**Background**
Hospitals move linen, meals and supplies in wheeled carts that porters push. Our dealers ask for a low hospital delivery robot that drives under such a cart, couples to it, takes it to the ward and leaves it there. We are a sheet-metal and machine shop that builds small electric vehicles. We expect to sell 1,000 a year.

**Goals**
- Move a 300 kg cart at 1.2 m/s, and run at 2 m/s without one.
- Turn on the spot, without a cart, inside a 1.05 m circle.
- Cross 8 mm door sills without losing drive.
- Tow for 5 hours on a charge. One person changes the battery without tools.
- Detect people's legs all round, no higher than 250 mm above the floor, and have a stop button at each end (ISO 3691-4).
- Cost us no more than €9,000 to build.

**Constraints**
- The carts exist. Each has a clear tunnel 650 mm wide and 900 mm long, with its steel underside 380 mm above the floor. Two 32 mm sockets lie on its centre line, 450 mm apart along the direction of travel. The robot must not stick out of the tunnel when coupled.
- Ready to run, it weighs no more than 180 kg, as our dealers' service lifts take no more.
- Its top bears 2,200 N, as people will sit or stand on it.
- It charges at floor docks with two spring contacts 60 mm apart, at inductive wall stations (48 V, 10 A, with a 190 x 76 mm receiver low on the robot's left side), and from a cable.
- It works indoors on level, hard floors and is wiped down daily; IP21.
- We have no presses for dedicated dies, and money for at most twelve moulds and casting tools.

# The design

Heights are above the floor. Lengths are measured from the middle of the robot.

**What the cart asks of a low robot**

1. *Load cases.* The robot is budgeted at 160 kg, so robot and cart make 460 kg. At 2 % rolling drag that takes 90 N to keep moving. Speeding up at 1 m/s² adds 460 N, so the wheels must pull 550 N. The drives' peak torque is worth 1,200 N, and the coupling is sized for that.

2. *Tow the cart, don't lift it.* Lifting 300 kg needs 2,940 N through a mechanism only 70 mm high. Towing needs only two pins in the sockets, and a 700 N actuator works both. The price is traction, because the cart's weight stays on its own casters.

3. *Drive wheels at mid-length.* The far corner then sweeps a 0.94 m circle. With the wheels 300 mm further back it would sweep 1.48 m, against 1.05 m allowed.

**Keeping the drive wheels on the floor**

4. *Two rocking bogies.* On a rigid six-wheeled frame, an 8 mm sill under the front casters would lift the drive wheels by 4.5 mm. Sprung drive wheels would follow the floor, but their grip would change with spring travel. So each drive wheel shares an arm with a front caster. The arm lets the caster's swivel rise 15 mm and the wheel 10 mm. Both arms rock on one 25 mm axle. Even if the whole 160 kg and the 2,200 N on top hung on it, each side would carry 1,885 N, up to 110 mm outside the axle's seat with a caster turned outward: 207 Nm, or 135 MPa.

5. *Pivot 165 mm ahead of the wheels.* This keeps the rear casters down when both brakes stop a loaded cart. I estimate that they lift at about 1.5 m/s². Brakes of 1.5 Nm would give 1.5 x 20 = 30 Nm a wheel, about 1.3 m/s² on 460 kg, and the margin would be thin. The motors therefore have 1 Nm brakes: 20 Nm a wheel, or 0.87 m/s². On the brakes alone, that lengthens the stop from 1.2 m/s from 0.55 to 0.83 m. Before release the lift has to be measured with a loaded cart, to prove that the brakes stay well below it.

6. *Steel where weight helps.* Five 25 mm plates, 11 kg in all, sit behind each gearbox. They overhang the wheel, so they press it down with about 1.4 times their own weight. An aluminium chassis would cost more, and the weight it saved would have to come back as plates. The carrier's housing on top is aluminium, because weight up there tips the robot under braking.

7. *Gearmotors.* Each wheel has a bought 48 V, 400 W unit with a 20:1 gearbox: 1.27 x 20 x 0.94 = 24 Nm rated and 60 Nm peak. Steady towing takes 4.5 Nm a wheel and speeding up takes 28 Nm for a moment. The wheel runs on two 6006 bearings, side by side at its centre plane, on a hollow spigot, so the gearbox shaft carries torque only. At 60 Nm its key sees 133 MPa.

**Coupling under a 380 mm frame**

8. *Spring-raised pins.* One self-locking actuator moves both pins through a link and two bell cranks. A spring lifts each pin and the crank only draws it down. A pin that misses its socket therefore presses with 100 N at most, not with the actuator's full force.

9. *Pin sizes.* The pins are 30 mm in diameter with an 18 mm tip, which leaves 7 mm for misalignment in a 32 mm socket. Lowered tips stand at 377 mm. Raised, 17 mm of full diameter enters the cart, and 32 mm of pin stays guided. One pin taking all 1,200 N at 25 mm above its guide bends at 12 MPa. Lowering under that load takes an estimated 510 N of the actuator's 700 N.

**A battery that one person can change**

10. *A flat tunnel, open to the rear.* The 14 kg, 48 V, 34 Ah pack slides between the chassis side plates. The in-line motors lie beneath it, and a gap in the tunnel floor lets them rise with the bogies, to 1 mm under the pack. The rear cover comes off with two push buttons. A locked lever then swings the connector clear.

11. *Charging.* Dock contacts sit under the nose, a cable socket behind the rear cover and the receiver on the left cover. Ideal diodes keep the exposed contacts dead from inside.

**Seeing all round**

12. *Two safety scanners at opposite corners.* One at the front would leave the rear blind, and the robot backs out from under carts. They hang upside down and look through a slot round the body, below 216 mm. Two depth cameras in the nose and eight proximity sensors watch for what the scanners miss.

13. *Stopping.* A safety controller brakes the motors, then opens a contactor for each motor and drops the brakes. A stop button sits in a recess at each end of the carrier.

**Few tools, few covers**

14. *Diagonal symmetry saves moulds.* With scanners at opposite corners, one side cover, one side band and each bumper serve twice, turned half round. That makes nine moulds for covers and lenses, one for the tyre and one casting die: eleven.

15. *No fans.* The servo modules and the computer pass their heat through aluminium blocks into the 6 mm top plate.

**Cables**

16. Motor cables run forward to ties near the bogie pivot, where rocking moves them least, and then up through grommets in the deck. Trunks run along both sides of the electronics. Two small hatches carry the plugs to the carrier.

**Making**
- Chassis: laser-cut and bent S235 (S355 at the caster seats), with tabs that locate the deck, welded. The axle seats are reamed in line afterwards.
- Bogie arms: 15 mm S355, laser-cut, with gearbox and pivot bores bored in one set-up.
- Wheels: A356 gravity castings, turned, with polyurethane moulded into two grooves.
- Covers, bands and bumpers: PC-ABS, 3 mm walls, 0.6° draft or more. Steel sleeves take the screws' preload.
- Carrier: 5052 sheet, welded, under a 10 mm 6061 deck on six pillars.
- Pins and axle: 42CrMo4, hardened, ground and nickel plated.
- Bought: gearmotors, casters, bearings, battery, scanners, cameras, controllers and actuator.

**Assembly and service**
1. Weld and coat the chassis. Fit rear casters, contacts and battery lever.
2. Build the bogies and slide them onto the axle; secure them with circlips.
3. Fit electronics, scanners, lamps and harnesses.
4. Fit bands, then bumpers, then the top plate, which hides the bumper screws.
5. Build the carrier, bolt it on and close its deck.
6. Fit the side and front covers. The battery goes in only now, so nothing is wired live; the rear cover closes over it.

For service, a bogie comes off sideways once the covers and its two apron stays are removed. Its motor cables end under the top plate, though, so the carrier and that plate have to come off first. That makes it a long job.

**Check against the brief**
- 300 kg at 1.2 m/s: met on torque. Grip is to be tested: 1 m/s² needs an estimated friction of 0.6, so a wet floor will slip. The robot will also stop late there: before release the scanners' fields must be sized by wet stops with a full cart, which may cost speed. Some of these stops must be on the brakes alone, which even on a dry floor take 0.83 m, against 1.2² / 2 = 0.72 m for the drives at 1 m/s².
- 2 m/s alone: met, with 19 Nm a wheel available and about 10 Nm needed at 1 m/s².
- Turning circle: met, 0.94 m.
- 8 mm sills: met on travel, 10 mm at the drive wheel and at a trailing caster wheel. Grip for pulling the cart's own casters over is to be tested.
- 5 hours: to be tested. Towing takes 90 N x 1.2 m/s / 0.8 = 135 W and the electronics an estimated 100 W; 1,632 Wh at 235 W gives 6.9 hours.
- Battery change by one person without tools: met, with two push buttons, a hand-pulled lock pin and a 14 kg pack.
- Leg detection: met on height. Coverage past the cart's own legs is to be tested.
- Stop buttons: met, one at each end. Reach under a coupled cart is to be tested.
- ISO 3691-4: not shown; the safety functions' performance levels have to be worked out.
- Tunnel: met, at 801 x 581 mm.
- Cart height: met on a level floor, but with only 3 mm over the lowered pins, so carts must be parked clear of sills, and worn cart casters are a risk; how low such carts stand has to be asked of the buyer. Under tow, an 8 mm sill below the rear casters lifts the deck's end by 8 x 554 / 499 = 9 mm, to 1 mm under the cart. Backing over it with the casters turned gives 8 x 554 / 423 = 10.5 mm, which lifts the cart: the deck's rear end must come down, or the software must bar it. The cart sensors must read steel 10 mm away; of an M18 sensor's nominal 12 mm only about 81 %, or 9.7 mm, is assured. They are therefore M30 sensors with a nominal range of 15 mm, of which 15 x 0.81 = 12.2 mm is assured. Being longer, they sit 65 mm beyond the pins, clear of the stop buttons' contacts; they are to be tested.
- Sockets: met, pins 450 mm apart.
- Mass: met on the budget, 160 kg against 180 kg; the first robot is to be weighed.
- 2,200 N on top: met in the middle, where half the deck's width bends at 2,200 x 450 / 4 / (280 x 10² / 6) = 53 MPa between the pin guides, where 6061-T6 yields at about 240 MPa; how far the plates below sag onto the electronics' thermal pads is to be tested. Missed near the front: more than about 75 mm ahead of the bogie axle, the load outweighs the frame's righting moment, an estimated 165 Nm, and tips the nose onto the bogies' stops. Someone sitting there could fall, so before release the frame needs feet under its nose that land first and clear sills. The nose drops only 25 mm onto the stops and the docks' contacts reach up 26 mm, so the feet must pass beside the docks. On the front plate, 12 mm above the floor, they would still let the nose dip 12 x 223 / 137 = 20 mm. They belong further forward, where there is only a 4 mm tongue and the cover's foot to carry them. A stiffer mount and the docks' width have still to be worked out; the room beside the docks and the dip that remains are to be tested. Missed at the very rear too: with the rear casters turned forward, each carries (2,200 x 554 + 165,000) / 423 / 2 = 1,636 N, or 167 kg on a rating of 150 kg. Off centre, one carries more than the other. Stronger ones are needed, and are to be tested with the 2,200 N on a rear corner.
- Three ways to charge: met, with contacts 60 mm apart, a 190 x 76 mm receiver for 48 V, 10 A and a cable socket.
- IP21: to be tested.
- Daily wiping: not shown. The buyer has yet to name the disinfectants, and the PC-ABS and PC parts must be tried in them.
- Twelve tools: met, eleven.
- No dedicated dies: met, as sheet is laser-cut and bent. For 1,000 a year, the shop hours per robot have still to be added up.
- €9,000: not costed, which has to be done before release. Shared moulds, the steel chassis and the single pin actuator serve it.

The feet under the nose and the stronger rear casters are needed before release and are not in the model yet. Nor is a lower rear end of the deck, which is needed unless the software bars backing a cart over sills.

design.py (build123d, millimetres) builds the pieces and their assembly, and ends with product, the parts list, where each made piece names the folder of its shop programs. Part 1 of 5:

FILE: design.py
"""Autonomous mobile robot with a cart carrier. The front faces -y; the robot's left is +x."""

import functools
import math

from build123d import *


# ---------------------------------------------------------------- sizes: covers
HALF_W, HALF_L, CORNER_R, SEAM_Y = 278, 388, 50, 325
CORNER_X, CORNER_Y = HALF_W - CORNER_R, HALF_L - CORNER_R
SKIRT_Z, LEDGE_Z, WAIST_TOP, BAND_Z, BAND_TOP, BASE_H = 125, 173, 215, 219, 290, 300
WALL, DRAFT, SEAM = 3, 0.6, 0.4
LONG_SEAM = 1.5  # at each end of a side cover or band, for its scatter and 0.8 of growth when warm
RIB_T, RIB_BACK, RIB_YS = 1.8, 238, (-160, -45, 45, 160)  # behind the aprons
END_GAP, SIDE_GAP = 112, 214  # half widths of the recesses
END_FACET = (24, 25)  # how far the facet of an end recess runs across and in
SKIRT_FACET, BAND_FACET = (13, 23), (8, 8)  # the same at the sides
LEDGE_RISE, LEDGE_BEVEL, LEDGE_DROP = 2, 16, 3
END_WAIST, SIDE_WAIST, ARCH_X, ARCH_HALF, ARCH_FOOT = 328, 151, 227, 107, 170
POD_X, POD_Y, POD_FOOT = 210, 285, 250  # the waist widens in the corners without a scanner
NOSE_KNEE, NOSE_FOOT, TAIL_FOOT = (85, 81), (78, 49), (79, 37)  # outlines as x, z
NOSE_BROW, NOSE_PEAK, NOSE_HEEL = (64, -343, 173), (90, -367, 147), (39, -363, 88)
NOSE_TOE, NOSE_CHEEK, NOSE_BACK = (63, -386, 55), (78, -372, 49), -358
TAIL_TOP, TAIL_TOE, TAIL_CHEEK = (85, -370, 173), (67, -380, 37), (80, -370, 37)
CAMERA_TILT, CAMERA_TOE = 20, 25.5
WINDOW_TOP, WINDOW_FOOT, WINDOW_W = (71, 148), (58, 86), 15
CATCH_X, CATCH_Z, CATCH_Y, CATCH_D, TOWER_HALF = 99, 197, 340, 19, 21
WAIST_RIBS, WAIST_RIB_PITCH, WAIST_RIB = 5, 28, (3, 1)  # between the catches: width, height
APRON_KNEE, APRON_FOOT, APRON_BACK = (194, 80), (182, 28), 232  # outlines as y, z
APRON_TOP, APRON_TOE, APRON_CHEEK = (267, 200, 173), (254, 169, 28), (240, 182, 28)
BAND_LEAN, BAND_LIP, CHIN_Z, CHIN_X, CHIN_Y = 17, 20, 213, 208, 303
SCOOP_Z, SCOOP_DEEP, END_SCOOP, SIDE_SCOOP = 254, 12, 206, 305
LAMP_W, LAMP_H, LAMP_R, LAMP_Z, END_LAMP, SIDE_LAMP = 42, 20, 5, 235, 151, 252
LENS_T, LENS_PROUD, LENS_RIM = 2, 2.5, (4, 1.5)
LAMP_DISH, LAMP_DISH_DEEP = (64, 27, 11), 0.5  # round the rear lamps
PANEL_X, PANEL_SILL = 232, 229
BUMPER_Z, BUMPER_TOP, BUMPER_OUT, BUMPER_ROUND = 275, 298, 12, 8
BUMPER_IN, WELL_D = 2, 13
WELLS = [(-92, 17), (-64, 17), (17, -64), (17, -92)]  # from the centre of a corner
COVER_LIMITER, BAND_LIMITER, LIMITER_T = (7, 9.5, 12), (5.5, 7.5, 10), 1  # sleeves that take the screws' preload: bore, outside, flange
COVER_SCREW_Z, FRONT_SCREW_X, ARCH_SCREW_Y, WAIST_SCREW_Y = 201, 125, 84, 232
BAND_SCREW_Z, BAND_SCREWS = 282.5, (-95, -47)  # behind the bumpers
SCANNER_X, SCANNER_Y, SCANNER_D, SCANNER_H, HOOD_D, HOOD_H = 205, 315, 100, 80, 82, 46
SCANNER_HOLE = 90
PAD_L, PAD_H, PAD_T, PAD_Y, PAD_Z = 190, 76, 23, -64, 67  # charging receiver
ELBOW_AT, ELBOW_HOLE = (140, -10), 18
PAD_SCREWS = [(x, y) for x in (-80, 80) for y in (-22, 22)]
TOP_T = 6
TOP_Z = BASE_H - TOP_T

# ---------------------------------------------------------------- sizes: carrier housing
CARRIER_W, CARRIER_L, CARRIER_R, CARRIER_TOP = 560, 778, 53, 370
CARRIER_RECESS, RECESS_HALF, RECESS_ANGLE = 24, 101, 75
CARRIER_T, CARRIER_SEAM, LID_T, LID_ROUND = 3, 212, 10, 4
TUB_T = 8
TUB_Z, LID_Z = BASE_H + TUB_T, CARRIER_TOP - LID_T
STRAP_W, STRAP_H, STRAP_T, STRAP_PITCH, STRAP_SCREW_Z = 24, 33, 1.5, 13, 24
PILLARS = [(x, y) for x in (-160, 160) for y in (-350, 350)] + [(-256, 0), (256, 0)]
STOP_Z, STOP_HOLE, STOP_DISC = 335, 22.3, 60
ANTENNA_X, ANTENNA_Z, ANTENNA_L, ANTENNA_ANGLE = -44, 346, 64, 216
SMA_HOLE = 6.5  # 1/4-36 bulkhead jack

# ---------------------------------------------------------------- sizes: threads (ISO 261, clearance ISO 273)
PITCH = {3: 0.5, 4: 0.7, 5: 0.8, 6: 1, 8: 1.25, 10: 1.5}
TAP_DRILL = {3: 2.5, 4: 3.3, 5: 4.2, 6: 5, 8: 6.8, 10: 8.5}
CLEAR = {3: 3.4, 4: 4.5, 5: 5.5, 6: 6.6, 8: 9, 10: 11}
FINE_PITCH = 1  # pin sensors and the index plunger
CLINCH_HOLE = 8.7  # M6 self-clinching nut
LEAD = 0.5  # lead-in chamfer

# ---------------------------------------------------------------- sizes: casters
CASTER_X, CASTER_Y, CASTER_D, CASTER_W, TRAIL = 188, 296, 125, 32, 38
FORK_W, FORK_T = 42, 3
CASTER_H, CASTER_PLATE, CASTER_HOLES = 141, (100, 80, 3), (80, 60)
GUARD_T, GUARD_AHEAD, GUARD_Z, GUARD_H, GUARD_EYE = 2, 66, 30, 44, 12
GUARD_SCREW = (23, 68)  # y, z; it keeps the guard from turning on the axle
LINER_T, LINER_X, LINER_R, LINER_ANGLE, LINER_FLAT, LINER_H = 2, 82, 88, 70, 12, 75  # in the rear casters' arches

# ---------------------------------------------------------------- sizes: bogies and drive
WHEEL_D, WHEEL_W, TRACK = 200, 38, 403
AXLE_Z = WHEEL_D / 2
PIVOT_Y, PIVOT_Z = -165, 72  # so far forward that the rear casters stay down when both brakes stop a 300 kg cart
ROCK_DOWN, ROCK_UP = 6.5, 3.5  # the caster rises 15 one way, the drive wheel 10 the other
ARM_X, ARM_T, ARM_BOSS, ARM_TAIL, SEAT_T, SEAT_IN = 160, 15, 110, 185, 8, 125
ARM_OUT = ARM_X + ARM_T
ARM_BELLY = [(-250, 129), (-216, 124), (-192, 95), (-192, 44), (60, 44), (ARM_TAIL, 50)]  # y, z
AXLE_D, AXLE_FIT, AXLE_END = 25, 0.06, 181.5  # e8, as pressing a sleeve in closes its outer bush by 0.035
SLEEVE_D, SLEEVE_SEAT, SLEEVE_IN, SLEEVE_PRESS = 42, 36, 110, 0.06
BUSH_D, BUSH_L, BUSH_FLANGE, BUSH_T, DISK_T = 28, 21.5, 35, 1.5, 1.5
AXLE_CLIP = ARM_OUT + BUSH_T + DISK_T + 0.1
CIRCLIPS = {25: (23.9, 1.2, 3, 4.4), 30: (28.6, 1.5, 3.5, 5)}  # DIN 471: groove, thickness, width, lug
RATIO, GEAR_D, GEAR_IN, GEAR_FLANGE, GEAR_FLANGE_T, GEAR_PILOT, GEAR_PCD = 20, 80, 120, 102, 10, 60, 88
MOTOR_D, MOTOR_IN, BRAKE_D, BRAKE_IN, ENCODER_D, ENCODER_IN = 62, 50, 56, 22, 44, 5
SHAFT_D, SHAFT_END, KEY_W, KEY_L, KEY_TOP, KEYWAY_TOP = 20, 241, 6, 18, 12.5, 12.8  # DIN 6885
BEARING_BORE, BEARING_D, BEARING_W, BEARING_X = 30, 55, 13, 189  # 6006
BEARING_SEAT, HUB_CLIP = BEARING_D - 0.02, BEARING_X + 2 * BEARING_W + 0.1  # N7, as the outer rings turn; C3 play allows for it
SPIGOT_T, SPIGOT_PILOT, SPIGOT_NECK, SPIGOT_BORE, SPIGOT_END = 10, 4, 36, 22, 219.5
RIM_D, RIM_WALL, RIM_WEB, RIM_HUB, RIM_BOSS, RIM_LIP, RIM_LIP_T = 180, 7, (197, 207), 70, 90, 49, 2.5
RIM_IN, RIM_OUT = (TRACK - WHEEL_W) / 2, (TRACK + WHEEL_W) / 2
TREAD_KEY, TREAD_KEYS = (4, 1.5), (TRACK / 2 - 4, TRACK / 2 + 8)  # grooves that the tread is moulded into: width, depth
RING_D, RING_T, RING_HUB, RING_POCKET, RING_PCD, RING_THREAD = 88, 7, 38, 46, 72, 11
WEIGHTS, WEIGHT_T, WEIGHT_FRONT, WEIGHT_Z, WEIGHT_HEEL = 5, 25, 30, 30, 48  # the heel rises to clear sills
STUD_L, STUD_END, STUD_THREAD = 140, 12, 32  # DIN 939 M10
WEIGHT_BOLTS = [(85, 78), (155, 78)]  # y, z

# ---------------------------------------------------------------- sizes: chassis
PLATE_T, DECK_T, SHEET_T, SHELF_T, KEEL_T = 6, 4, 3, 4, 5
TUNNEL_X, FLOOR_Z, DECK_Z, FRONT_Y, REAR_Y = 102, 138, 223, -299, 293  # inner faces and undersides
SIDE_OUT, FLOOR_TOP, DECK_TOP = TUNNEL_X + PLATE_T, FLOOR_Z + DECK_T, DECK_Z + DECK_T
DECK_INSET, EAR_X, MOTOR_GAP = 24, 146, 38
TAB_L, TAB_H, TAB_YS = 30, 3, (-215, 165)
KEEL_X, KEEL_Z, KEEL_L, KEEL_WINDOW, KEEL_WINDOW_Z = 60, 40, 100, (54, 40), 106
BULKHEAD_WINDOW, WINDOW_R, TRIM_T, TRIM_LIP = (56, 44), 12, 1.5, 2  # the battery leads pass these windows
OUTRIGGER_Y, OUTRIGGER_Z, OUTRIGGER_LIP = 102, 179, 27
STAY_T, STAY_SCREWS, STAY_EDGE, STAY_FOOT, STAY_GAP = 5, (183, 207), 10, 82, 0.5  # behind the aprons
TONGUE_L, TONGUE_ROOT, TONGUE_TIP = 75, 60, 50  # behind nose and tail; half widths
RUNNER, RUNNER_AT, RUNNER_RAMP = (20, 110, 5), (70, 286), 60  # over the battery's mouth
SHELF_Z, SHELF_LEG, SHELF_LEG_SPAN, SHELF_FLANGE_SPAN = 251, -113, (-55, 5), (-103, -38)  # from the centre of a corner
SHELF_TOP, SHELF_OUT = SHELF_Z + SHELF_T, CORNER_R - SCOOP_DEEP - WALL
SCANNER_HOLES, SCANNER_PORT, SHIM_T = 40, (14, 13), 1  # each 0.05 peeled off two shims tilts the scan plane 0.07 degrees
POST_D, POST_SPIGOT, POST_THREAD = 25, 12, 18
TOP_POST, CARRIER_POST = (232, 84), (215, 190)
HATCH_X, HATCH_W, HATCH_L, HATCH_R, HATCH_T = 195, 80, 116, 8, 3
HATCH_SCREW, HATCH_JACK, HATCH_SOCKET, SOCKET_CUT = (31, 49), (0, -22), (0, 18), (12, 18)
RELEASE_X, RELEASE_Z, RELEASE_PLATE = 163, 198, (128, 199, 178)  # brake release switch; its plate from x, to x, foot
PANEL_OUT, PANEL_ANGLE, PANEL_W, PANEL_T, PANEL_FOOT = 34, 36, 64, 3, 36
PANEL_BUTTONS, BUTTON_D, BUTTON_HOLE = [(-13, 241), (13, 241), (-13, 265), (13, 265)], 12, 12.2  # across, z

# ---------------------------------------------------------------- sizes: battery and charging
BATTERY_L, BATTERY_W, BATTERY_H, BATTERY_BACK = 545, 200, 75, 300
LEVER_Y, LEVER_Z, LEVER_X, LEVER_WEB, LEVER_FOOT, LEVER_TOP, LOCK_Z, LEVER_SWING = 314, 98, 40, 329, 90, 168, 122, 114
EAR_IN, EAR_T, EAR_HOLE, LEVER_HOLE, LOCK_HOLE = LEVER_X + 0.8, 10, 8.3, 6.1, 5.3
LOCK_D, LOCK_THREAD, LOCK_PIN, LOCK_TRAVEL = 10, 17, 5, 5  # index plunger
PLUG_W, PLUG_H, PLUG_Z, PLUG_SCREW_X = 60, 22, 156, 22
FUSE, FUSE_BLADES, FUSE_CLIPS = (19, 5, 12.5), (14.5, 0.7, 6.5), 0.65  # ISO 8820-3 blade fuse and the gap of its spring clips
INLET_Z, INLET_CUT, INLET_SCREW_X = 62, (28, 16), 22
BLOCK_W, BLOCK_L, BLOCK_T, CONTACT_W, CONTACT_L, CONTACT_T, CONTACT_X = 100, 80, 8, 24, 70, 6, 30
CONTACT_SPACER, LUG_T = 8, 0.8  # contact, sleeve, spacer and ring terminal are clamped metal to metal
LUG_Z = KEEL_Z + LIMITER_T + CONTACT_SPACER
CONTACT_Y, CONTACT_SCREW, BLOCK_SCREW = FRONT_Y + KEEL_L / 2, 22, 28

# ---------------------------------------------------------------- sizes: electrics
CAMERA_L, CAMERA_W, CAMERA_HOLES, CAMERA_PORT = 90, 25, 45, (0, 12)
MOUNT_T, MOUNT_HALF, MOUNT_Z, MOUNT_TAB, MOUNT_L, MOUNT_WING = 2, 38, 144, 30, 80, (10, 56)  # camera bracket
MOUNT_SCREWS = [(-22, 162), (22, 162)]  # x, z
BOARD_T, BOARD_LIFT, BOARD_HOLE, BOARD_EDGE = 1.6, 10, 3.2, 5
MOTOR_BOARD, MOTOR_BOARD_AT = (190, 100), (0, -170)
POWER_BOARD, POWER_BOARD_AT = (190, 120), (0, 262)
CARRIER_BOARD, CARRIER_BOARD_AT = (80, 120), (110, 5)
LAMP_BOARD, LAMP_BOARD_Z, LAMP_SCREW_X, LAMP_SCREW_Z = (38, 38), 247.5, 8, 262
COMPUTER, COMPUTER_AT = (150, 105, 45), (0, -2)
ROUTER, ROUTER_AT = (76, 90, 30), (-42, 122)
SAFETY, SAFETY_AT = (76, 100, 48), (42, 122)
RESISTOR, RESISTOR_AT = (27, 65, 24), (190, 135)
FOOT_T, FOOT_OUT = 2, 6  # mounting flanges of these four
MODULE, MODULE_X, MODULE_Y = (44, 36, 20), 48, 10  # servo modules on the motor board
GAP_PAD_T, BRIDGE_SCREW, BRIDGE_THREAD = 2, 12, 9  # heat goes through pads and bridges into the top plate
DRIVE_BRIDGE = (40, 30, TOP_Z - GAP_PAD_T - DECK_TOP - BOARD_LIFT - BOARD_T - MODULE[2])
COMPUTER_BRIDGE = (80, 60, TOP_Z - GAP_PAD_T - DECK_TOP - COMPUTER[2])
CONTACTOR, END_STOP, CONTACTOR_X, CONTACTOR_Y = (45, 58, 50), (6, 44, 35), 165, -170
RAIL_W, RAIL_H, RAIL_L, RAIL_SCREW = 35, 7.5, 70, 29  # EN 60715
SPEAKER_W, SPEAKER_HOLES, SPEAKER_AT = 52, 42, (-200, 135)
BAR_W, BAR_H, END_BAR, SIDE_BAR, BAR_INSET, BAR_LEAD, BAR_BOSS = 12, 5, 180, 340, 33, 20, 8  # light bars
BAR_FOOT = 8  # an end bar lies in a notch of the deck, above the battery's way
END_SENSOR, SIDE_SENSOR, SENSOR_H, SENSOR_BOSS, SENSOR_SCREW = 116, 214, 7, 8, 18  # proximity sensors
SENSOR_W, SENSOR_NOSE, SENSOR_TILT, SENSOR_TOE = 11, 9, 50, 30  # they look out over the ledge, at the floor 190 to 360 away
LARGE_GROMMET, SMALL_GROMMET = 36, 26  # holes
MOTOR_WAY, POWER_WAY, CAMERA_WAY, RELEASE_WAY = (76, -274), (131, 200), (62, -324), (RELEASE_X, 278)  # cable holes in the deck

# ---------------------------------------------------------------- sizes: pin mechanism
PIN_Y, PIN_D, PIN_TIP, PIN_PROUD, STROKE = 225, 30, 18, 7, 27
FINDER_Y, FINDER_D, FINDER_PITCH = 290, 30, 1.5  # between the pin guides and the stop buttons' contacts
PIN_FIT, PIN_BORE, PIN_BORE_L, SPRING_D, SPRING_WIRE, SPRING_BOSS = 0.05, 13.5, 62, 12.5, 1.6, 9
DOWEL_D, DOWEL_SEAT, DOWEL_L, DOWEL_IN, DOWEL_Z = 6, 6.03, 30, 7, 314  # bonded with retaining compound
PIN_SPARE = 2  # under a lowered pin, for the tolerances of actuator and linkage
PIN_WELL, PIN_WELL_DEEP = 38, 6  # a pin sinks into the floor, so that 32 of it stay guided when it is up
SPRING_Z = TUB_Z - PIN_WELL_DEEP
PIN_FOOT = SPRING_Z + PIN_SPARE
GUIDE_HALF, GUIDE_FRONT, GUIDE_BACK, GUIDE_BUSH, GUIDE_BUSH_L = 25, 25, 35, 34, 15
GUIDE_PILOT, GUIDE_COLLAR, COLLAR_H, COLLAR_SEAT, COLLAR_ROOM = PIN_WELL - 0.2, 44, 3, 44.5, 3.3  # they locate a guide in the floor and the deck on the guides
WIPER_D, WIPER_H, WIPER_LIP, WIPER_MOUTH = 38, 4, 7, 36  # housing of a 30 x 38 x 4/7 rod wiper
GUIDE_SCREWS = [(x, y) for x in (-19, 19) for y in (-19, 28)]
CRANK_Y, CRANK_Z, CRANK_ARM, CRANK_EYE, FINGER_L, FINGER_TIP, LINK_T = 27, 351, 33.5, 16, 44, 4.5, 10
SWING = math.degrees(math.atan(STROKE / 2 / CRANK_Y))  # each way from the middle
PUSH = 2 * CRANK_ARM * math.sin(math.radians(SWING))  # the link's travel
SHOULDER_D, SHOULDER_L, WASHER_T = 8, 12, 1  # a pivot stays free with plate rolled 0.9 over size
SHOULDER_THREAD, SHOULDER_NECK = 11, 2.6  # ISO 7379
CRANK_X = GUIDE_HALF + WASHER_T
LINK_X = CRANK_X + LINK_T + WASHER_T
ACTUATOR_D, ACTUATOR_Z, ACTUATOR_REAR, ACTUATOR_L, ROD_D, EYE_W = 36, 338, 130, 200, 16, 19.6
FORK, ANCHOR, JAW_GAP, JAW_REACH = (40, 52, 20), (30, 50, 40), 20, 10  # each eye lies between two cheeks
JAW_SCREWS = (18, 34)  # from the eye
ACTUATOR_X = LINK_X - FORK[0] / 2
LIMIT_X, LIMIT_SCREWS = LINK_X + LINK_T + 2.5, (16, 26)
FINDER_L, FINDER_PORT = 36, (22, 28)  # the cart sensors' length; their socket, out and down
FEELER_D, FEELER_L, FEELER_GAP, FEELER_Z = 8, 30, 1, PIN_FOOT + STROKE - 4  # a pin uncovers its sensor in the last 3 mm of its rise
SPRING_FREE, SPRING_COILS = 122, 30  # 100 N with the pin down, 53 N with it up
FOOT_THREAD, PIVOT_THREAD = 11, SHOULDER_THREAD + 2
PILLAR_D, PILLAR_THREAD, TUB_WINDOW = 20, 15, (44, 80)

# ---------------------------------------------------------------- modelling helpers
RISING, HANGING = (Align.CENTER, Align.CENTER, Align.MIN), (Align.CENTER, Align.CENTER, Align.MAX)
SLOPE = math.tan(math.radians(DRAFT))
SIDES = (1, -1)  # left, right
HALF_TURN = Rot(0, 0, 180)
ENDS = (Location(), HALF_TURN)  # front, rear; what lies on the left comes to the right
FLIP = Rot(180, 0, 0)


def sin(angle):
    return math.sin(math.radians(angle))


def cos(angle):
    return math.cos(math.radians(angle))


def facing(at, way, x_dir=None):
    """The place at a point whose z looks that way."""
    return Location(Plane(at, x_dir=x_dir or ((0, 1, 0) if way[0] else (1, 0, 0)), z_dir=way))


def both_halves(half):
    """An outline that is symmetric about x = 0, from its +x half."""
    return [*half, *((-x, y) for x, y in reversed(half))]


def four(x, y):
    return [(x, -y), (-x, -y), (x, y), (-x, y)]


def pierce(points, d):
    """Round holes in the open sketch."""
    with Locations(*points):
        Circle(d / 2, mode=Mode.SUBTRACT)


def bore(places, d, depth):
    """Flat-bottomed holes in the open part, each along the -z of its place."""
    with Locations(*places):
        Cylinder(d / 2, depth, align=HANGING, mode=Mode.SUBTRACT)


def countersink(places, size):
    """90 degree seats for ISO 10642 heads in the open part."""
    with Locations(*places):
        Cone(size / 2, 1.12 * size, 0.62 * size, align=HANGING, mode=Mode.SUBTRACT)


def blind_thread(places, size, depth):
    """Tapped holes in the open part; the tap drill goes three pitches deeper."""
    bore(places, size, depth)
    bore(places, TAP_DRILL[size], depth + 3 * PITCH[size])


def turned(outline):
    """Adds a body of revolution about z to the open part, from its outline as diameter, z."""
    revolve(Face(Wire.make_polygon([(d / 2, 0, z) for d, z in outline])), Axis.Z)


def bend_line(sheet, at, heading, angle, t, r):
    """The plane at an edge of a sheet, with y pointing off the edge, and the axis of a bend that starts there."""
    out = sheet.x_dir * cos(heading) + sheet.y_dir * sin(heading)
    edge = Plane(sheet.from_local_coords(at), x_dir=out.cross(sheet.z_dir), z_dir=sheet.z_dir)
    return edge, Axis(edge.from_local_coords((0, 0, t + r if angle > 0 else -r)), edge.x_dir * math.copysign(1, angle))


def flange_plane(sheet, at, heading, angle, t, r=None):
    """The underside of the flange beyond a bend; its origin is where the bend ends."""
    edge, axis = bend_line(sheet, at, heading, angle, t, r or t)
    x, z, arm = (v.rotate(Axis((0, 0, 0), axis.direction), abs(angle)) for v in (edge.x_dir, edge.z_dir, edge.origin - axis.position))
    return Plane(axis.position + arm, x_dir=x, z_dir=z)


def flange(sheet, at, heading, angle, width, length, t, r=None):
    """Adds a bend and a flat flange to the open part, at an edge of the sheet that stands on that plane."""
    edge, axis = bend_line(sheet, at, heading, angle, t, r or t)
    revolve(Face.make_rect(width, t, Plane(edge.from_local_coords((0, 0, t / 2)), x_dir=edge.x_dir, z_dir=edge.y_dir)), axis, abs(angle))
    flat = flange_plane(sheet, at, heading, angle, t, r)
    with Locations(flat):
        Box(width, length, t, align=(Align.CENTER, Align.MIN, Align.MIN))
    return flat


def facet(a, b, c, out):
    """The plane through three corners, facing roughly toward out."""
    normal = (Vector(b) - Vector(a)).cross(Vector(c) - Vector(a))
    return Plane(a, z_dir=normal * math.copysign(1, normal.dot(Vector(out))))


def paired(plane, across=(-1, 1, 1)):
    """A plane and its mirror image."""
    at, way = ([k * v for k, v in zip(across, vector)] for vector in (plane.origin, plane.z_dir))
    return [plane, Plane(tuple(at), z_dir=tuple(way))]


def faceted(planes, wall=0, blank=None):
    """What lies at least wall behind each of the planes."""
    with BuildPart() as body:
        add(blank or Solid.make_box(900, 900, 400, Plane((-450, -450, -20))))
        for plane in planes:
            with Locations(plane.offset(-wall)):
                Box(3000, 3000, 1500, align=RISING, mode=Mode.SUBTRACT)
    return body.part


def drafted_edges(outline, pull):
    """Planes with draft along the edges of an outline (across, z) that runs anticlockwise; pull is "end" or "side"."""
    planes = []
    for (a, za), (b, zb) in zip(outline, outline[1:]):
        run = math.hypot(b - a, zb - za)
        across, up = (zb - za) / run, (a - b) / run
        at, way = ((a, -HALF_L, za), (across, -SLOPE, up)) if pull == "end" else ((HALF_W, a, za), (SLOPE, across, up))
        planes.append(Plane(at, z_dir=way))
    return planes


# ---------------------------------------------------------------- places: covers
END_LAMPS = [facing((s * END_LAMP, -HALF_L, LAMP_Z), (0, -1, 0)) for s in SIDES]
SIDE_LAMPS = [facing((HALF_W, -s * SIDE_LAMP, LAMP_Z), (1, 0, 0)) for s in SIDES]
LAMPS = [turn * p for turn in ENDS for p in END_LAMPS + SIDE_LAMPS]
END_BAND_SCREWS = [facing((s * (CORNER_X + u), SCOOP_DEEP - HALF_L, BAND_SCREW_Z), (0, -1, 0)) for s in SIDES for u in BAND_SCREWS]
SIDE_BAND_SCREWS = [facing((HALF_W - SCOOP_DEEP, s * (CORNER_Y + v), BAND_SCREW_Z), (1, 0, 0)) for s in SIDES for v in BAND_SCREWS]
SIDE_COVER_SCREWS = [facing((x, s * y, COVER_SCREW_Z), (1, 0, 0)) for x, y in ((SIDE_WAIST, WAIST_SCREW_Y), (ARCH_X, ARCH_SCREW_Y)) for s in SIDES]
FRONT_COVER_SCREWS = [facing((s * FRONT_SCREW_X, -END_WAIST, COVER_SCREW_Z), (0, -1, 0)) for s in SIDES]

# ---------------------------------------------------------------- places: chassis, bogies and electrics
DOWN = (0, 0, -1)
TOP_POSTS, CARRIER_POSTS, HATCH_SCREWS = four(*TOP_POST), four(*CARRIER_POST), four(*HATCH_SCREW)
CORNERS = [Location((x * CORNER_X, y * CORNER_Y, 0), (0, 0, a)) for x, y, a in ((1, -1, 270), (-1, -1, 180), (1, 1, 0), (-1, 1, 90))]
CASTERS = [Pos(x, y) for x, y in four(CASTER_X, CASTER_Y)]
CASTER_SCREWS = four(CASTER_HOLES[0] / 2, CASTER_HOLES[1] / 2)
DRIVES = [facing((0, 0, AXLE_Z), (s, 0, 0)) for s in SIDES]  # z runs outward from the robot's middle
PIVOTS = [facing((0, PIVOT_Y, PIVOT_Z), (s, 0, 0)) for s in SIDES]
GEAR_SCREWS = [(GEAR_PCD / 2 * cos(a), GEAR_PCD / 2 * sin(a)) for a in range(0, 360, 60)]
RING_SCREWS = [(RING_PCD / 2 * cos(a), RING_PCD / 2 * sin(a)) for a in range(30, 360, 60)]
SCANNERS = [turn * Location((SCANNER_X, -SCANNER_Y, SHELF_Z - SHIM_T), (0, 0, -45)) for turn in ENDS]
SCANNER_SCREWS = [Rot(0, 0, 45) * Pos(x, y) for x, y in four(SCANNER_HOLES / 2, SCANNER_HOLES / 2)]
LAMP_BOARDS = [p * Pos(0, LAMP_BOARD_Z - LAMP_Z, -SCOOP_DEEP - WALL) for p in LAMPS]
LAMP_SCREWS = [(s * LAMP_SCREW_X, LAMP_SCREW_Z - LAMP_BOARD_Z) for s in SIDES]
END_BARS = [turn * Pos(0, BAR_INSET - HALF_L, DECK_Z) for turn in ENDS]
SIDE_BARS = [Location((s * (HALF_W - BAR_INSET), 0, DECK_Z), (0, 0, -90)) for s in SIDES]
SENSORS = [turn * p for turn in ENDS for p in (*(Location((s * END_SENSOR, BAR_INSET - HALF_L, DECK_Z), (0, 0, 90 + s * SENSOR_TOE)) for s in SIDES),
    *(Location((HALF_W - BAR_INSET, -s * SIDE_SENSOR, DECK_Z), (0, 0, 180 - s * SENSOR_TOE)) for s in SIDES))]  # each looks along its -x
STAYS = [facing((0, y * (OUTRIGGER_Y + STAY_T / 2), 0), (0, -x, 0), (x, 0, 0)) for x, y in four(1, 1)]
STAY_FIXINGS = [facing((x * across, y * OUTRIGGER_Y, COVER_SCREW_Z), (0, y, 0)) for x, y in four(1, 1) for across in STAY_SCREWS]
TONGUES = [Location((0, FRONT_Y - PLATE_T, NOSE_FOOT[1] + WALL + 1), (0, 0, 180)), Pos(0, REAR_Y + PLATE_T, TAIL_FOOT[1] + WALL + 1)]
BRIDGES = [*(Pos(s * MODULE_X, MOTOR_BOARD_AT[1] + MODULE_Y, TOP_Z) for s in SIDES), Pos(*COMPUTER_AT, TOP_Z)]
BRIDGE_SCREWS = [p * Pos(s * BRIDGE_SCREW, 0, TOP_T) for p in BRIDGES for s in SIDES]
HATCHES = [turn * Pos(HATCH_X, 0, BASE_H - HATCH_T) for turn in ENDS]
PANEL = CORNERS[2] * Rot(0, 0, PANEL_ANGLE) * Pos(PANEL_OUT, 0, DECK_TOP)  # x points out of the corner
PANEL_SCREWS = [(-PANEL_FOOT + 10, s * 12) for s in SIDES]
BUTTONS = [facing((0, y, z - DECK_TOP), (1, 0, 0)) for y, z in PANEL_BUTTONS]
RELEASE = facing((RELEASE_X, SEAM_Y, RELEASE_Z), (0, 1, 0))
CATCHES = [facing((s * CATCH_X, CATCH_Y, CATCH_Z), (0, 1, 0), (s, 0, 0)) for s in SIDES]
CATCH_OFFSET, CATCH_GRIP = 19, REAR_Y - CATCH_Y - 0.1  # from the button to its locking stem and to the barbs
GUARD_WEB = Plane((0, TRAIL - GUARD_AHEAD - GUARD_T, GUARD_Z + GUARD_H / 2), x_dir=(-1, 0, 0), z_dir=(0, 1, 0))
GUARD_SCREWS = [facing((s * FORK_W / 2, *GUARD_SCREW), (s, 0, 0)) for s in SIDES]
LEVER_BACK = Plane((0, LEVER_WEB + SHEET_T - LEVER_Y, (LEVER_FOOT + LEVER_TOP) / 2 - LEVER_Z), x_dir=(1, 0, 0), z_dir=(0, -1, 0))
RAILS = [Pos(s * CONTACTOR_X, CONTACTOR_Y, DECK_TOP) for s in SIDES]
GROMMETS = [Pos(s * x, y, DECK_Z) for x, y in (MOTOR_WAY, POWER_WAY) for s in SIDES]
SMALL_GROMMETS = [*(Pos(s * CAMERA_WAY[0], CAMERA_WAY[1], DECK_Z) for s in SIDES), Pos(*RELEASE_WAY, DECK_Z)]
CONTACT_SCREWS = [(x, CONTACT_Y + y) for x, y in four(CONTACT_X, CONTACT_SCREW)]
BLOCK_SCREWS = [(0, CONTACT_Y + s * BLOCK_SCREW) for s in SIDES]
COMPUTER_FEET, RESISTOR_FEET = (four(size[0] / 2 + FOOT_OUT, size[1] / 2 - 10) for size in (COMPUTER, RESISTOR))
ROUTER_FEET, SAFETY_FEET = ([(0, s * (size[1] / 2 + FOOT_OUT)) for s in SIDES] for size in (ROUTER, SAFETY))
UNIT_SCREWS = [(at[0] + x, at[1] + y)
               for at, feet in ((COMPUTER_AT, COMPUTER_FEET), (ROUTER_AT, ROUTER_FEET), (SAFETY_AT, SAFETY_FEET), (RESISTOR_AT, RESISTOR_FEET)) for x, y in feet]
RAIL_SCREWS = [(s * CONTACTOR_X + k * RAIL_SCREW, CONTACTOR_Y) for s in SIDES for k in SIDES]
SPEAKER_SCREWS = [(SPEAKER_AT[0] + x, SPEAKER_AT[1] + y) for x, y in four(SPEAKER_HOLES / 2, SPEAKER_HOLES / 2)]
HANDS = ("left", "right")


def tie_place(x, y, heading=90, z=DECK_TOP):
    """A tie mount's bundle runs along the y of its place."""
    return Location((x, y, z), (0, 0, heading - 90))


DECK_TIES = {"front corner": tie_place(-101, -322), "left corner": tie_place(135, 250, 0), "right corner": tie_place(-178, 208, 0)}
LOW_TIES = {"nose": facing((-50, FRONT_Y, 150), (0, 1, 0)), "outrigger": facing((156, OUTRIGGER_Y, OUTRIGGER_Z + 14), (0, 1, 0), (1, 0, 1))}
for hand, face, s in zip(HANDS, ("front", "rear"), SIDES):
    DECK_TIES |= {f"{hand} trunk {k}": tie_place(s * 118, y) for k, y in enumerate((-190, -75, 55, 168), 1)}
    DECK_TIES |= {f"{hand} edge {k}": tie_place(s * 243, y) for k, y in enumerate((-125, 0, 125), 1)}
    DECK_TIES |= {f"{face} edge {k}": tie_place(s * x, -s * 331, 0) for k, x in enumerate((-25, 25), 1)}
    DECK_TIES |= {f"{hand} camera": tie_place(s * 18, -250), f"{hand} middle": tie_place(s * 60, -100, 0)}
    LOW_TIES[f"{hand} keel"] = facing((s * KEEL_X, FRONT_Y + KEEL_L - 11, AXLE_Z), (s, 0, 0), (0, 0, 1))
    LOW_TIES[f"{hand} tunnel"] = facing((s * 88, 218, FLOOR_Z), DOWN, (0, 1, 0))


def board_holes(size):
    """Mounting holes in a board's corners, and half way along a long board."""
    x, y = size[0] / 2 - BOARD_EDGE, size[1] / 2 - BOARD_EDGE
    return four(x, y) + [(0, -y), (0, y)] * (size[0] > 150)


BOARD_POSTS = [Pos(at[0] + x, at[1] + y, DECK_TOP) for size, at in ((MOTOR_BOARD, MOTOR_BOARD_AT), (POWER_BOARD, POWER_BOARD_AT)) for x, y in board_holes(size)]
HATCH_POSTS = [h * Pos(x, y) for h in HATCHES for x, y in HATCH_SCREWS]

# The camera bracket: a tab on the front plate, a web that leans out, and a wing behind each window.
MOUNT_BASE = Plane((0, FRONT_Y - PLATE_T, MOUNT_Z), x_dir=(1, 0, 0), z_dir=(0, -1, 0))
MOUNT_WEB = flange_plane(MOUNT_BASE, (0, 0), -90, CAMERA_TILT, MOUNT_T)
MOUNT_BENDS = [((-s * MOUNT_HALF, (MOUNT_WING[0] + MOUNT_L) / 2), 90 + 90 * s) for s in SIDES]


def camera_place(s, bend):
    wing = flange_plane(MOUNT_WEB, *bend, CAMERA_TOE, MOUNT_T).offset(MOUNT_T)
    window = Plane((s * NOSE_BROW[0], *NOSE_BROW[1:]), z_dir=wing.z_dir)
    top, foot = (Vector(window.intersect(Axis((s * x, 0, z), (0, 1, 0)))).project_to_plane(wing) for x, z in (WINDOW_TOP, WINDOW_FOOT))
    return Location(Plane((top + foot) / 2, x_dir=(top - foot) * s, z_dir=wing.z_dir))


CAMERAS = [camera_place(s, bend) for s, bend in zip(SIDES, MOUNT_BENDS)]

# ---------------------------------------------------------------- places: carrier
PIN_YS = (-PIN_Y, PIN_Y)
RECESS_Y = CARRIER_RECESS - CARRIER_L / 2
RECESS_FLOOR = Plane((0, RECESS_Y, (BASE_H + LID_Z) / 2), x_dir=(-1, 0, 0), z_dir=(0, 1, 0))
STOPS = [turn * facing((0, RECESS_Y, STOP_Z), (0, -1, 0)) for turn in ENDS]
ANTENNAS = [turn * facing((ANTENNA_X, RECESS_Y, ANTENNA_Z), (0, -1, 0)) for turn in ENDS]
JACKS = [h * Pos(*HATCH_JACK) for h in HATCHES] + [p * Pos(0, 0, -CARRIER_T) for p in ANTENNAS]
STRAPS = [turn * facing((CARRIER_W / 2, s * CARRIER_SEAM, BASE_H), (1, 0, 0)) for turn in ENDS for s in SIDES]
STRAP_SCREWS = [(s * STRAP_PITCH / 2, STRAP_SCREW_Z) for s in SIDES]
FINDERS = [Pos(0, -s * FINDER_Y, CARRIER_TOP) for s in SIDES]
FEELERS = [facing((-PIN_D / 2 - FEELER_GAP, y, FEELER_Z), (-1, 0, 0)) for y in PIN_YS]  # on the side that towing doesn't load
LINK_Z = CRANK_Z - CRANK_ARM * cos(SWING)
LINK_YS = [y + CRANK_Y + PUSH / 2 for y in PIN_YS]
ROD_EYE = ACTUATOR_REAR - ACTUATOR_L
ACTUATOR = facing((ACTUATOR_X, ACTUATOR_REAR, ACTUATOR_Z), (0, -1, 0))
LUG_Y = ROD_EYE - sum(JAW_SCREWS) / 2  # where the link carries the fork
LIMIT = Pos(LIMIT_X, LUG_Y + 15, TUB_Z)  # the link's lug covers it in the last 2 mm of lowering
CARRIER_BOARD_POSTS = [Pos(CARRIER_BOARD_AT[0] + x, CARRIER_BOARD_AT[1] + y, TUB_Z) for x, y in board_holes(CARRIER_BOARD)]
BLOCK_FEET = [(x, pin + y) for pin in PIN_YS for x, y in GUIDE_SCREWS] + [(ACTUATOR_X, ACTUATOR_REAR + y) for y in JAW_SCREWS]
CARRIER_TIES = {f"{hand} floor {k}": tie_place(s * 110, y, z=TUB_Z) for hand, s in zip(HANDS, SIDES) for k, y in enumerate((-250, -105, 105, 250), 1)}
CARRIER_TIES |= {f"{face} guide": tie_place(0, -s * (PIN_Y + 65), 0, TUB_Z) for face, s in zip(("front", "rear"), SIDES)}  # they keep leads off the linkage
TIE_MOUNTS = DECK_TIES | LOW_TIES | CARRIER_TIES


def plan(places):
    """Where places lie, seen from above."""
    return [(p.position.X, p.position.Y) for p in places]


# ---------------------------------------------------------------- covers
# Each cover is its skin (the solid that the mould's cavity forms) less the same body one wall smaller.
# End covers are drawn facing -y and side covers facing +x, the ways that they leave the mould.
FORE_AFT = (1, -1, 1)
END_BACK = Plane((0, -SEAM_Y, 0), z_dir=(0, 1, 0))
END_WINGS = paired(Plane((END_GAP, -HALF_L, 0), z_dir=(END_FACET[1], END_FACET[0], 0)))
END_LEDGE = Plane((0, -HALF_L, LEDGE_Z), z_dir=(0, -LEDGE_RISE, HALF_L - SEAM_Y))
LEDGE_BEVELS = paired(Plane((HALF_W - LEDGE_BEVEL, -SEAM_Y, LEDGE_Z + LEDGE_RISE), z_dir=(LEDGE_DROP, -SLOPE * LEDGE_BEVEL, LEDGE_BEVEL)))
SIDE_ENDS = paired(Plane((SIDE_WAIST, SEAM_Y - LONG_SEAM, 0), z_dir=(SLOPE, 1, 0)), FORE_AFT)
CAMERA_LOOK = Vector(-sin(CAMERA_TOE), -cos(CAMERA_TOE) * cos(CAMERA_TILT), cos(CAMERA_TOE) * sin(CAMERA_TILT))
APRON_FACE = Plane(APRON_TOE, x_dir=(0, 1, 0), z_dir=(APRON_TOP[2] - APRON_TOE[2], 0, APRON_TOE[0] - APRON_TOP[0]))
PAD_PLACE = Location(APRON_FACE) * Pos(PAD_Y - APRON_TOE[1], PAD_Z - APRON_TOE[2])


@functools.cache
def tier(inset):
    """The front half of the robot's plan as a tall block, with draft on its sides."""
    with BuildPart() as body:
        with BuildSketch() as plan:
            Polygon(*both_halves([(HALF_W - inset + (y + SEAM_Y) * SLOPE, y) for y in (inset - HALF_L, 0)]), align=None)
            fillet(plan.vertices().group_by(Axis.Y)[0], CORNER_R - inset)
        extrude(amount=CARRIER_TOP)
    return body.part


def end_skirt(wall):
    return faceted([END_LEDGE, *LEDGE_BEVELS], wall, tier(wall)) - faceted(END_WINGS, -wall)


def front_body(wall):
    brow = Plane(NOSE_BROW, z_dir=(0, NOSE_HEEL[2] - NOSE_BROW[2], NOSE_BROW[1] - NOSE_HEEL[1]))
    sill = Plane(NOSE_HEEL, z_dir=(0, NOSE_TOE[2] - NOSE_HEEL[2], NOSE_HEEL[1] - NOSE_TOE[1]))
    with BuildPart() as body:
        add(faceted([END_LEDGE, Plane(NOSE_TOE, z_dir=(0, -1, 0)), *paired(facet(NOSE_PEAK, NOSE_TOE, NOSE_CHEEK, (0, -1, 0)))], wall))
        add(faceted([brow.reverse(), sill.reverse(), *paired(Plane(NOSE_BROW, z_dir=-CAMERA_LOOK))], -wall), mode=Mode.SUBTRACT)  # camera recess
        add(end_skirt(wall))
        add(faceted([brow, *paired(Plane(NOSE_BROW, z_dir=(2, -1, 0.2))), Plane((0, 0, SKIRT_Z), z_dir=(0, 0, -1))], wall))  # the recess runs up through the slot
    return body.part


def rear_body(wall):
    face = Plane(TAIL_TOP, z_dir=(0, TAIL_TOE[2] - TAIL_TOP[2], TAIL_TOP[1] - TAIL_TOE[1]))
    with BuildPart() as body:
        add(faceted([END_LEDGE, face, *paired(facet(TAIL_TOP, TAIL_TOE, TAIL_CHEEK, (0, -1, 0)))], wall))
        add(end_skirt(wall))
        for s in SIDES:  # towers for the catches
            inner, outer = (s * (CATCH_X - TOWER_HALF), -CATCH_Y, 0), (s * (CATCH_X + TOWER_HALF), -CATCH_Y, 0)
            add(faceted([Plane(inner, z_dir=(0, -1, 0)), Plane(inner, z_dir=(-s, -1, 0)), Plane(outer, z_dir=(s, -0.1, 0)),
                         Plane((0, 0, SKIRT_Z), z_dir=(0, 0, -1))], wall))
    return body.part


def end_outline(foot):
    """An end cover's outline with draft: the full width above the skirt's edge, the nose below it."""
    edge, knee = (END_GAP, SKIRT_Z), NOSE_KNEE
    with BuildPart() as outline:
        add(faceted([END_BACK, *drafted_edges([(-1, foot[1]), (1, foot[1])], "end"), *drafted_edges([(1, WAIST_TOP), (-1, WAIST_TOP)], "end")]))
        for s in SIDES:  # caster arches
            roof, slant, side = (p.reverse() for p in drafted_edges([(s * x, z) for x, z in (foot, knee, edge, (HALF_W, SKIRT_Z))][::s], "end")[::-s])
            add(faceted([roof, slant, side]), mode=Mode.SUBTRACT)
    return outline.part


def end_cover_skin(body, foot, waist_end):
    waist = [Plane((0, -END_WAIST, 0), z_dir=(0, -1, 0)), *drafted_edges([(-waist_end, WAIST_TOP), (-waist_end, SKIRT_Z + WALL), (SIDE_WAIST, SKIRT_Z + WALL),
        (SIDE_WAIST, WAIST_TOP)], "end")]
    return (body(0) + faceted(waist)) & end_outline(foot)


def end_cover_room(body, foot):
    """The hollow of an end cover; below its knee the nose has walls that turn back."""
    rim = both_halves([foot, NOSE_KNEE])
    below = faceted([Plane((0, -HALF_L, NOSE_KNEE[1] - WALL), z_dir=(0, 4 * SLOPE, 1)), Plane((0, NOSE_BACK, 0), z_dir=(0, 1, 0))])
    return body(WALL) - (below - faceted(drafted_edges(rim[2:] + rim[:2], "end"), WALL))


@functools.cache
def front_cover_skin():
    return end_cover_skin(front_body, NOSE_FOOT, POD_X)


@functools.cache
def rear_cover_skin():
    wide, high = WAIST_RIB
    with BuildPart() as ribs:
        with BuildSketch(Plane.XY.offset(LEDGE_Z)):
            with Locations((0, -END_WAIST)), GridLocations(WAIST_RIB_PITCH, 0, WAIST_RIBS, 1):
                Polygon(*both_halves([(wide / 2 - high, -high), (wide / 2, 0)]), align=None)
        extrude(amount=WAIST_TOP - LEDGE_Z)
        add(end_outline(TAIL_FOOT), mode=Mode.INTERSECT)
    return end_cover_skin(rear_body, TAIL_FOOT, CATCH_X) + ribs.part


def scanner_hole():
    with BuildPart() as hole:
        with Locations((SCANNER_X, -SCANNER_Y, LEDGE_Z)):
            Cone(SCANNER_HOLE / 2 - 0.5, SCANNER_HOLE / 2 + 0.5, 20)
    return hole.part


def make_front_cover():
    with BuildPart() as cover:
        add(front_cover_skin())
        add(end_cover_room(front_body, NOSE_FOOT), mode=Mode.SUBTRACT)
        add(scanner_hole(), mode=Mode.SUBTRACT)
        with BuildSketch(Plane.XZ.offset(SEAM_Y + 10)):  # camera windows
            for s in SIDES:
                SlotCenterPoint((s * (WINDOW_TOP[0] + WINDOW_FOOT[0]) / 2, (WINDOW_TOP[1] + WINDOW_FOOT[1]) / 2), (s * WINDOW_TOP[0], WINDOW_TOP[1]), WINDOW_W + 1)
        extrude(amount=HALF_L - SEAM_Y, taper=1, mode=Mode.SUBTRACT)
        bore([facing((s * FRONT_SCREW_X, -END_WAIST, COVER_SCREW_Z), (0, -1, 0)) for s in SIDES], COVER_LIMITER[1], WALL)
    return cover.part


def make_rear_cover():
    with BuildPart() as cover:
        add(rear_cover_skin())
        add(end_cover_room(rear_body, TAIL_FOOT), mode=Mode.SUBTRACT)
        add(scanner_hole(), mode=Mode.SUBTRACT)
        bore([facing((s * CATCH_X, -CATCH_Y, CATCH_Z), (0, -1, 0)) for s in SIDES], CATCH_D + 0.3, WALL)
    return cover.part


def side_waist(wall):
    """The slot's back wall: it steps out over the drive wheel, and again where no scanner needs the view."""
    foot = Plane((0, 0, SKIRT_Z + WALL), z_dir=(0, 0, -1))
    arch = paired(Plane((ARCH_X, ARCH_HALF, 0), z_dir=(ARCH_FOOT - ARCH_HALF, ARCH_X - SIDE_WAIST, 0)), FORE_AFT)
    with BuildPart() as waist:
        add(faceted([foot, Plane.YZ.offset(SIDE_WAIST)], wall))
        add(faceted([foot, Plane.YZ.offset(ARCH_X), *arch], wall))
        add(faceted([foot, Plane.YZ.offset(POD_X), Plane((POD_X, POD_Y, 0), z_dir=(POD_Y - POD_FOOT, SIDE_WAIST - POD_X, 0))], wall))
    return waist.part


def side_body(wall):
    crest = (HALF_W - LEDGE_BEVEL, 0, LEDGE_Z + LEDGE_RISE)
    ledge = [Plane(crest, z_dir=(SLOPE, 0, 1)), Plane(crest, z_dir=(LEDGE_DROP, 0, LEDGE_BEVEL))]
    wings = paired(Plane((HALF_W, SIDE_GAP, 0), z_dir=(-SKIRT_FACET[0], SKIRT_FACET[1], 0)), FORE_AFT)
    with BuildPart() as body:
        add(faceted([Plane.YZ.offset(HALF_W), *ledge], wall))
        add(faceted(wings, -wall), mode=Mode.SUBTRACT)
        add(faceted([APRON_FACE, *ledge, *paired(facet(APRON_TOP, APRON_TOE, APRON_CHEEK, (1, 0, 0)), FORE_AFT)], wall))
        add(side_waist(wall))
    return body.part


@functools.cache
def side_cover_skin():
    with BuildPart() as skin:
        add(side_body(0))
        limits = drafted_edges([(-1, APRON_FOOT[1]), (1, APRON_FOOT[1])], "side") + drafted_edges([(1, WAIST_TOP - 1), (-1, WAIST_TOP - 1)], "side")
        add(faceted([Plane.YZ.offset(SIDE_WAIST - WALL).reverse(), *SIDE_ENDS, *limits]), mode=Mode.INTERSECT)
        for s in SIDES:  # caster arches
            arch = [(s * y, z) for y, z in (APRON_FOOT, APRON_KNEE, (SIDE_GAP, SKIRT_Z), (HALF_L, SKIRT_Z))][::s]
            add(faceted([p.reverse() for p in drafted_edges(arch, "side")]), mode=Mode.SUBTRACT)
    return skin.part


@functools.cache
def side_cover_shell():
    rim = both_halves([APRON_FOOT, APRON_KNEE])
    below = faceted([Plane((HALF_W, 0, APRON_KNEE[1] - 1), z_dir=(-4 * SLOPE, 0, 1)), Plane.YZ.offset(APRON_BACK).reverse()])
    return side_cover_skin() - (side_body(WALL) - (below - faceted(drafted_edges(rim[2:] + rim[:2], "side"), WALL)))


def apron_rib(y):
    """It ties the apron to the ledge above it and to the wall that turns back at its foot."""
    flanks = [Plane((APRON_TOP[0] - WALL, y + s * RIB_T / 2, 0), z_dir=(-SLOPE, s, 0)) for s in SIDES]
    return faceted([*flanks, APRON_FACE.offset(-WALL / 2), Plane.YZ.offset(RIB_BACK).reverse(), Plane.XY.offset(LEDGE_Z),
                    Plane.XY.offset(APRON_FOOT[1] + WALL / 2).reverse()])


def make_right_cover():
    with BuildPart() as cover:
        add(side_cover_shell())
        add([apron_rib(y) for y in RIB_YS])
        add(scanner_hole(), mode=Mode.SUBTRACT)
        bore(SIDE_COVER_SCREWS, COVER_LIMITER[1], WALL)
    return cover.part


def make_left_cover():
    with BuildPart() as cover:
        add(make_right_cover())
        bore([PAD_PLACE * Pos(x, y, 1) for x, y in PAD_SCREWS], CLEAR[4], WALL + 2)
        bore([PAD_PLACE * Pos(*ELBOW_AT, 1)], ELBOW_HOLE, WALL + 2)
    return cover.part


def end_band_body(wall):
    deep = -HALF_L + END_FACET[1]
    with BuildPart() as body:
        add(faceted(drafted_edges([(-1, BAND_Z), (1, BAND_Z)], "end"), wall, tier(wall)))
        add(faceted(drafted_edges([(CHIN_X - 4, BAND_Z), (CHIN_X, CHIN_Z), (HALF_W, CHIN_Z)], "end"), wall, tier(wall)))  # chin over the scanner
        add(faceted([*END_WINGS, Plane((0, deep, TOP_Z), z_dir=(0, TOP_Z - BAND_Z, -BAND_LEAN))], -wall), mode=Mode.SUBTRACT)
        for s in SIDES:  # scoops under the bumpers
            floor, ramp = Plane((0, SCOOP_DEEP - HALF_L, 0), z_dir=(0, 1, 0)), Plane((0, -HALF_L, SCOOP_Z), z_dir=(0, BUMPER_Z - SCOOP_Z, -SCOOP_DEEP))
            add(faceted([floor, ramp, Plane((s * END_SCOOP, -HALF_L, 0), z_dir=(s, 0.2, 0)), Plane((0, 0, 0), z_dir=(-s, 0, 0))], -wall), mode=Mode.SUBTRACT)
    return body.part


def band_crown(pull, gap):
    """A band reaches the top plate between the bumpers, and ends lower under them."""
    low = faceted(drafted_edges([(1, BAND_TOP - 0.5), (-1, BAND_TOP - 0.5)], pull))
    return low + faceted(drafted_edges([(gap, BAND_Z), (gap, TOP_Z - 0.5), (-gap, TOP_Z - 0.5), (-gap, BAND_Z)], pull))

@functools.cache
def front_band_skin():
    return faceted([END_BACK], 0, end_band_body(0)) & band_crown("end", END_GAP)


@functools.cache
def rear_band_skin():
    window = drafted_edges([(-PANEL_X, BASE_H), (-PANEL_X, PANEL_SILL), (-HALF_W, PANEL_SILL)], "end")
    with BuildPart() as skin:
        add(front_band_skin() - faceted([p.reverse() for p in window]))
        with BuildSketch(*map(Plane, END_LAMPS)):
            RectangleRounded(*LAMP_DISH)
        extrude(amount=-LAMP_DISH_DEEP, taper=60, mode=Mode.SUBTRACT)
    return skin.part


def lamp_windows(places):
    with BuildPart() as windows:
        with BuildSketch(*(Plane(p).offset(-WALL) for p in places)):
            RectangleRounded(LAMP_W + 0.5, LAMP_H + 0.5, LAMP_R + 0.25)
        extrude(amount=WALL, taper=1)
    return windows.part


def end_band(skin):
    with BuildPart() as band:
        add(skin)
        add(end_band_body(WALL), mode=Mode.SUBTRACT)
        add(faceted([Plane.XY.offset(PANEL_SILL)], 0, tier(BAND_LIP)), mode=Mode.SUBTRACT)
        add(lamp_windows(END_LAMPS), mode=Mode.SUBTRACT)
        bore(END_BAND_SCREWS, BAND_LIMITER[1], WALL)
    return band.part


def make_front_band():
    return end_band(front_band_skin())


def make_rear_band():
    return end_band(rear_band_skin())


def side_band_body(wall):
    wings = paired(Plane((HALF_W, SIDE_GAP, 0), z_dir=(-BAND_FACET[0], BAND_FACET[1], 0)), FORE_AFT)
    with BuildPart() as body:
        add(faceted([Plane.YZ.offset(HALF_W), *drafted_edges([(-1, BAND_Z), (1, BAND_Z)], "side")], wall))
        add(faceted([Plane.YZ.offset(HALF_W), *drafted_edges([(-HALF_L, CHIN_Z), (-CHIN_Y, CHIN_Z), (4 - CHIN_Y, BAND_Z)], "side")], wall))  # chin over the scanner
        add(faceted([*wings, Plane((HALF_W - BAND_FACET[1], 0, TOP_Z), z_dir=(-1, 0, 0.06))], -wall), mode=Mode.SUBTRACT)
        for s in SIDES:  # scoops under the bumpers
            floor, ramp = Plane.YZ.offset(HALF_W - SCOOP_DEEP).reverse(), Plane((HALF_W, 0, SCOOP_Z), z_dir=(SCOOP_Z - BUMPER_Z, 0, -SCOOP_DEEP))
            ends = [Plane((HALF_W, s * SIDE_SCOOP, 0), z_dir=(-0.2, s, 0)), Plane((HALF_W, s * (SIDE_GAP + 6), 0), z_dir=(-0.2, -s, 0))]
            add(faceted([floor, ramp, *ends], -wall), mode=Mode.SUBTRACT)
    return body.part


@functools.cache
def side_band_skin():
    ends = paired(Plane((HALF_W - BAND_LIP, SEAM_Y - LONG_SEAM, 0), z_dir=(SLOPE, 1, 0)), FORE_AFT)
    return faceted([Plane.YZ.offset(HALF_W - BAND_LIP).reverse(), *ends], 0, side_band_body(0)) & band_crown("side", SIDE_GAP + 1)


def make_side_band():
    with BuildPart() as band:
        add(side_band_skin())
        add(side_band_body(WALL), mode=Mode.SUBTRACT)
        add(lamp_windows(SIDE_LAMPS), mode=Mode.SUBTRACT)
        bore(SIDE_BAND_SCREWS, BAND_LIMITER[1], WALL)
    return band.part


def round_corner(section):
    """A section (r, z in Plane.XZ) led round a corner whose centre is the origin, and on along both sides."""
    with BuildPart() as body:
        revolve(section, Axis.Z, 90)
        extrude(section, amount=3 * CORNER_R, dir=(0, -1, 0))
        extrude(section.rotate(Axis.Z, 90), amount=3 * CORNER_R, dir=(-1, 0, 0))
    return body.part


def bumper_section(wall):
    """The bumper's rail and flange, carried down to the corner shelf."""
    out, lip, r = CORNER_R + BUMPER_OUT - wall, CORNER_R + SEAM + wall, BUMPER_ROUND - wall
    top, deck, inner, foot = BUMPER_TOP - wall, TOP_Z - SEAM - wall, max(BUMPER_IN - wall, 0), SHELF_TOP - wall
    lean = 2 * SLOPE * (top - r - foot)
    with BuildSketch(Plane.XZ) as section:
        with BuildLine():
            Polyline((out - r, top), (lip + 0.1, top), (lip, deck), (inner, deck), (max(inner - lean, 0), foot), (out + lean, foot), (out, top - r))
            RadiusArc((out, top - r), (out - r, top), -r - 0.2)
        make_face()
    return section.sketch.face()


def bumper_ends(lean):
    """The two ends of a bumper: square under the top plate, bevelled where the rail shows."""
    ends = [(END_GAP + 2 - CORNER_X, CORNER_R + 4, TOP_Z), (CORNER_R + 4, SIDE_GAP + 3 - CORNER_Y, TOP_Z)]
    return [Plane(ends[0], z_dir=(-1, 0, lean)), Plane(ends[0], z_dir=(-1, 0.6, lean)), Plane(ends[1], z_dir=(0, -1, lean)), Plane(ends[1], z_dir=(0.6, -1, lean))]


def bumper_wells(wall):
    with BuildPart() as wells:
        with Locations(*[(x, y, SHELF_TOP + WALL - wall) for x, y in WELLS]):
            Cone(WELL_D / 2 + 0.8 * wall, WELL_D / 2 + 0.8 * wall + 1, BASE_H - SHELF_TOP, align=RISING)
    return wells.part


@functools.cache
def bumper_skin():
    return faceted(bumper_ends(2 * SLOPE), 0, round_corner(bumper_section(0))) - bumper_wells(0)


@functools.cache
def make_plain_bumper():
    """Rear left and front right; the origin is the centre of the corner, on the floor."""
    hollow = round_corner(bumper_section(WALL))
    inboard = [Plane((CORNER_R + SEAM, 0, TOP_Z), z_dir=(1, 0, 2 * SLOPE)), Plane((0, CORNER_R + SEAM, TOP_Z), z_dir=(0, 1, 2 * SLOPE))]
    room = faceted(bumper_ends(2 * SLOPE), WALL, hollow) + faceted(inboard, 0, hollow) + faceted([Plane.XY.offset(BUMPER_Z)])
    with BuildPart() as bumper:
        add(bumper_skin())
        add(room - bumper_wells(WALL), mode=Mode.SUBTRACT)
        bore([(x, y, SHELF_TOP + WALL) for x, y in WELLS], COVER_LIMITER[1], WALL)
    return bumper.part


def make_scanner_bumper():
    with BuildPart() as bumper:
        mirror(make_plain_bumper(), Plane.XZ)
    return bumper.part
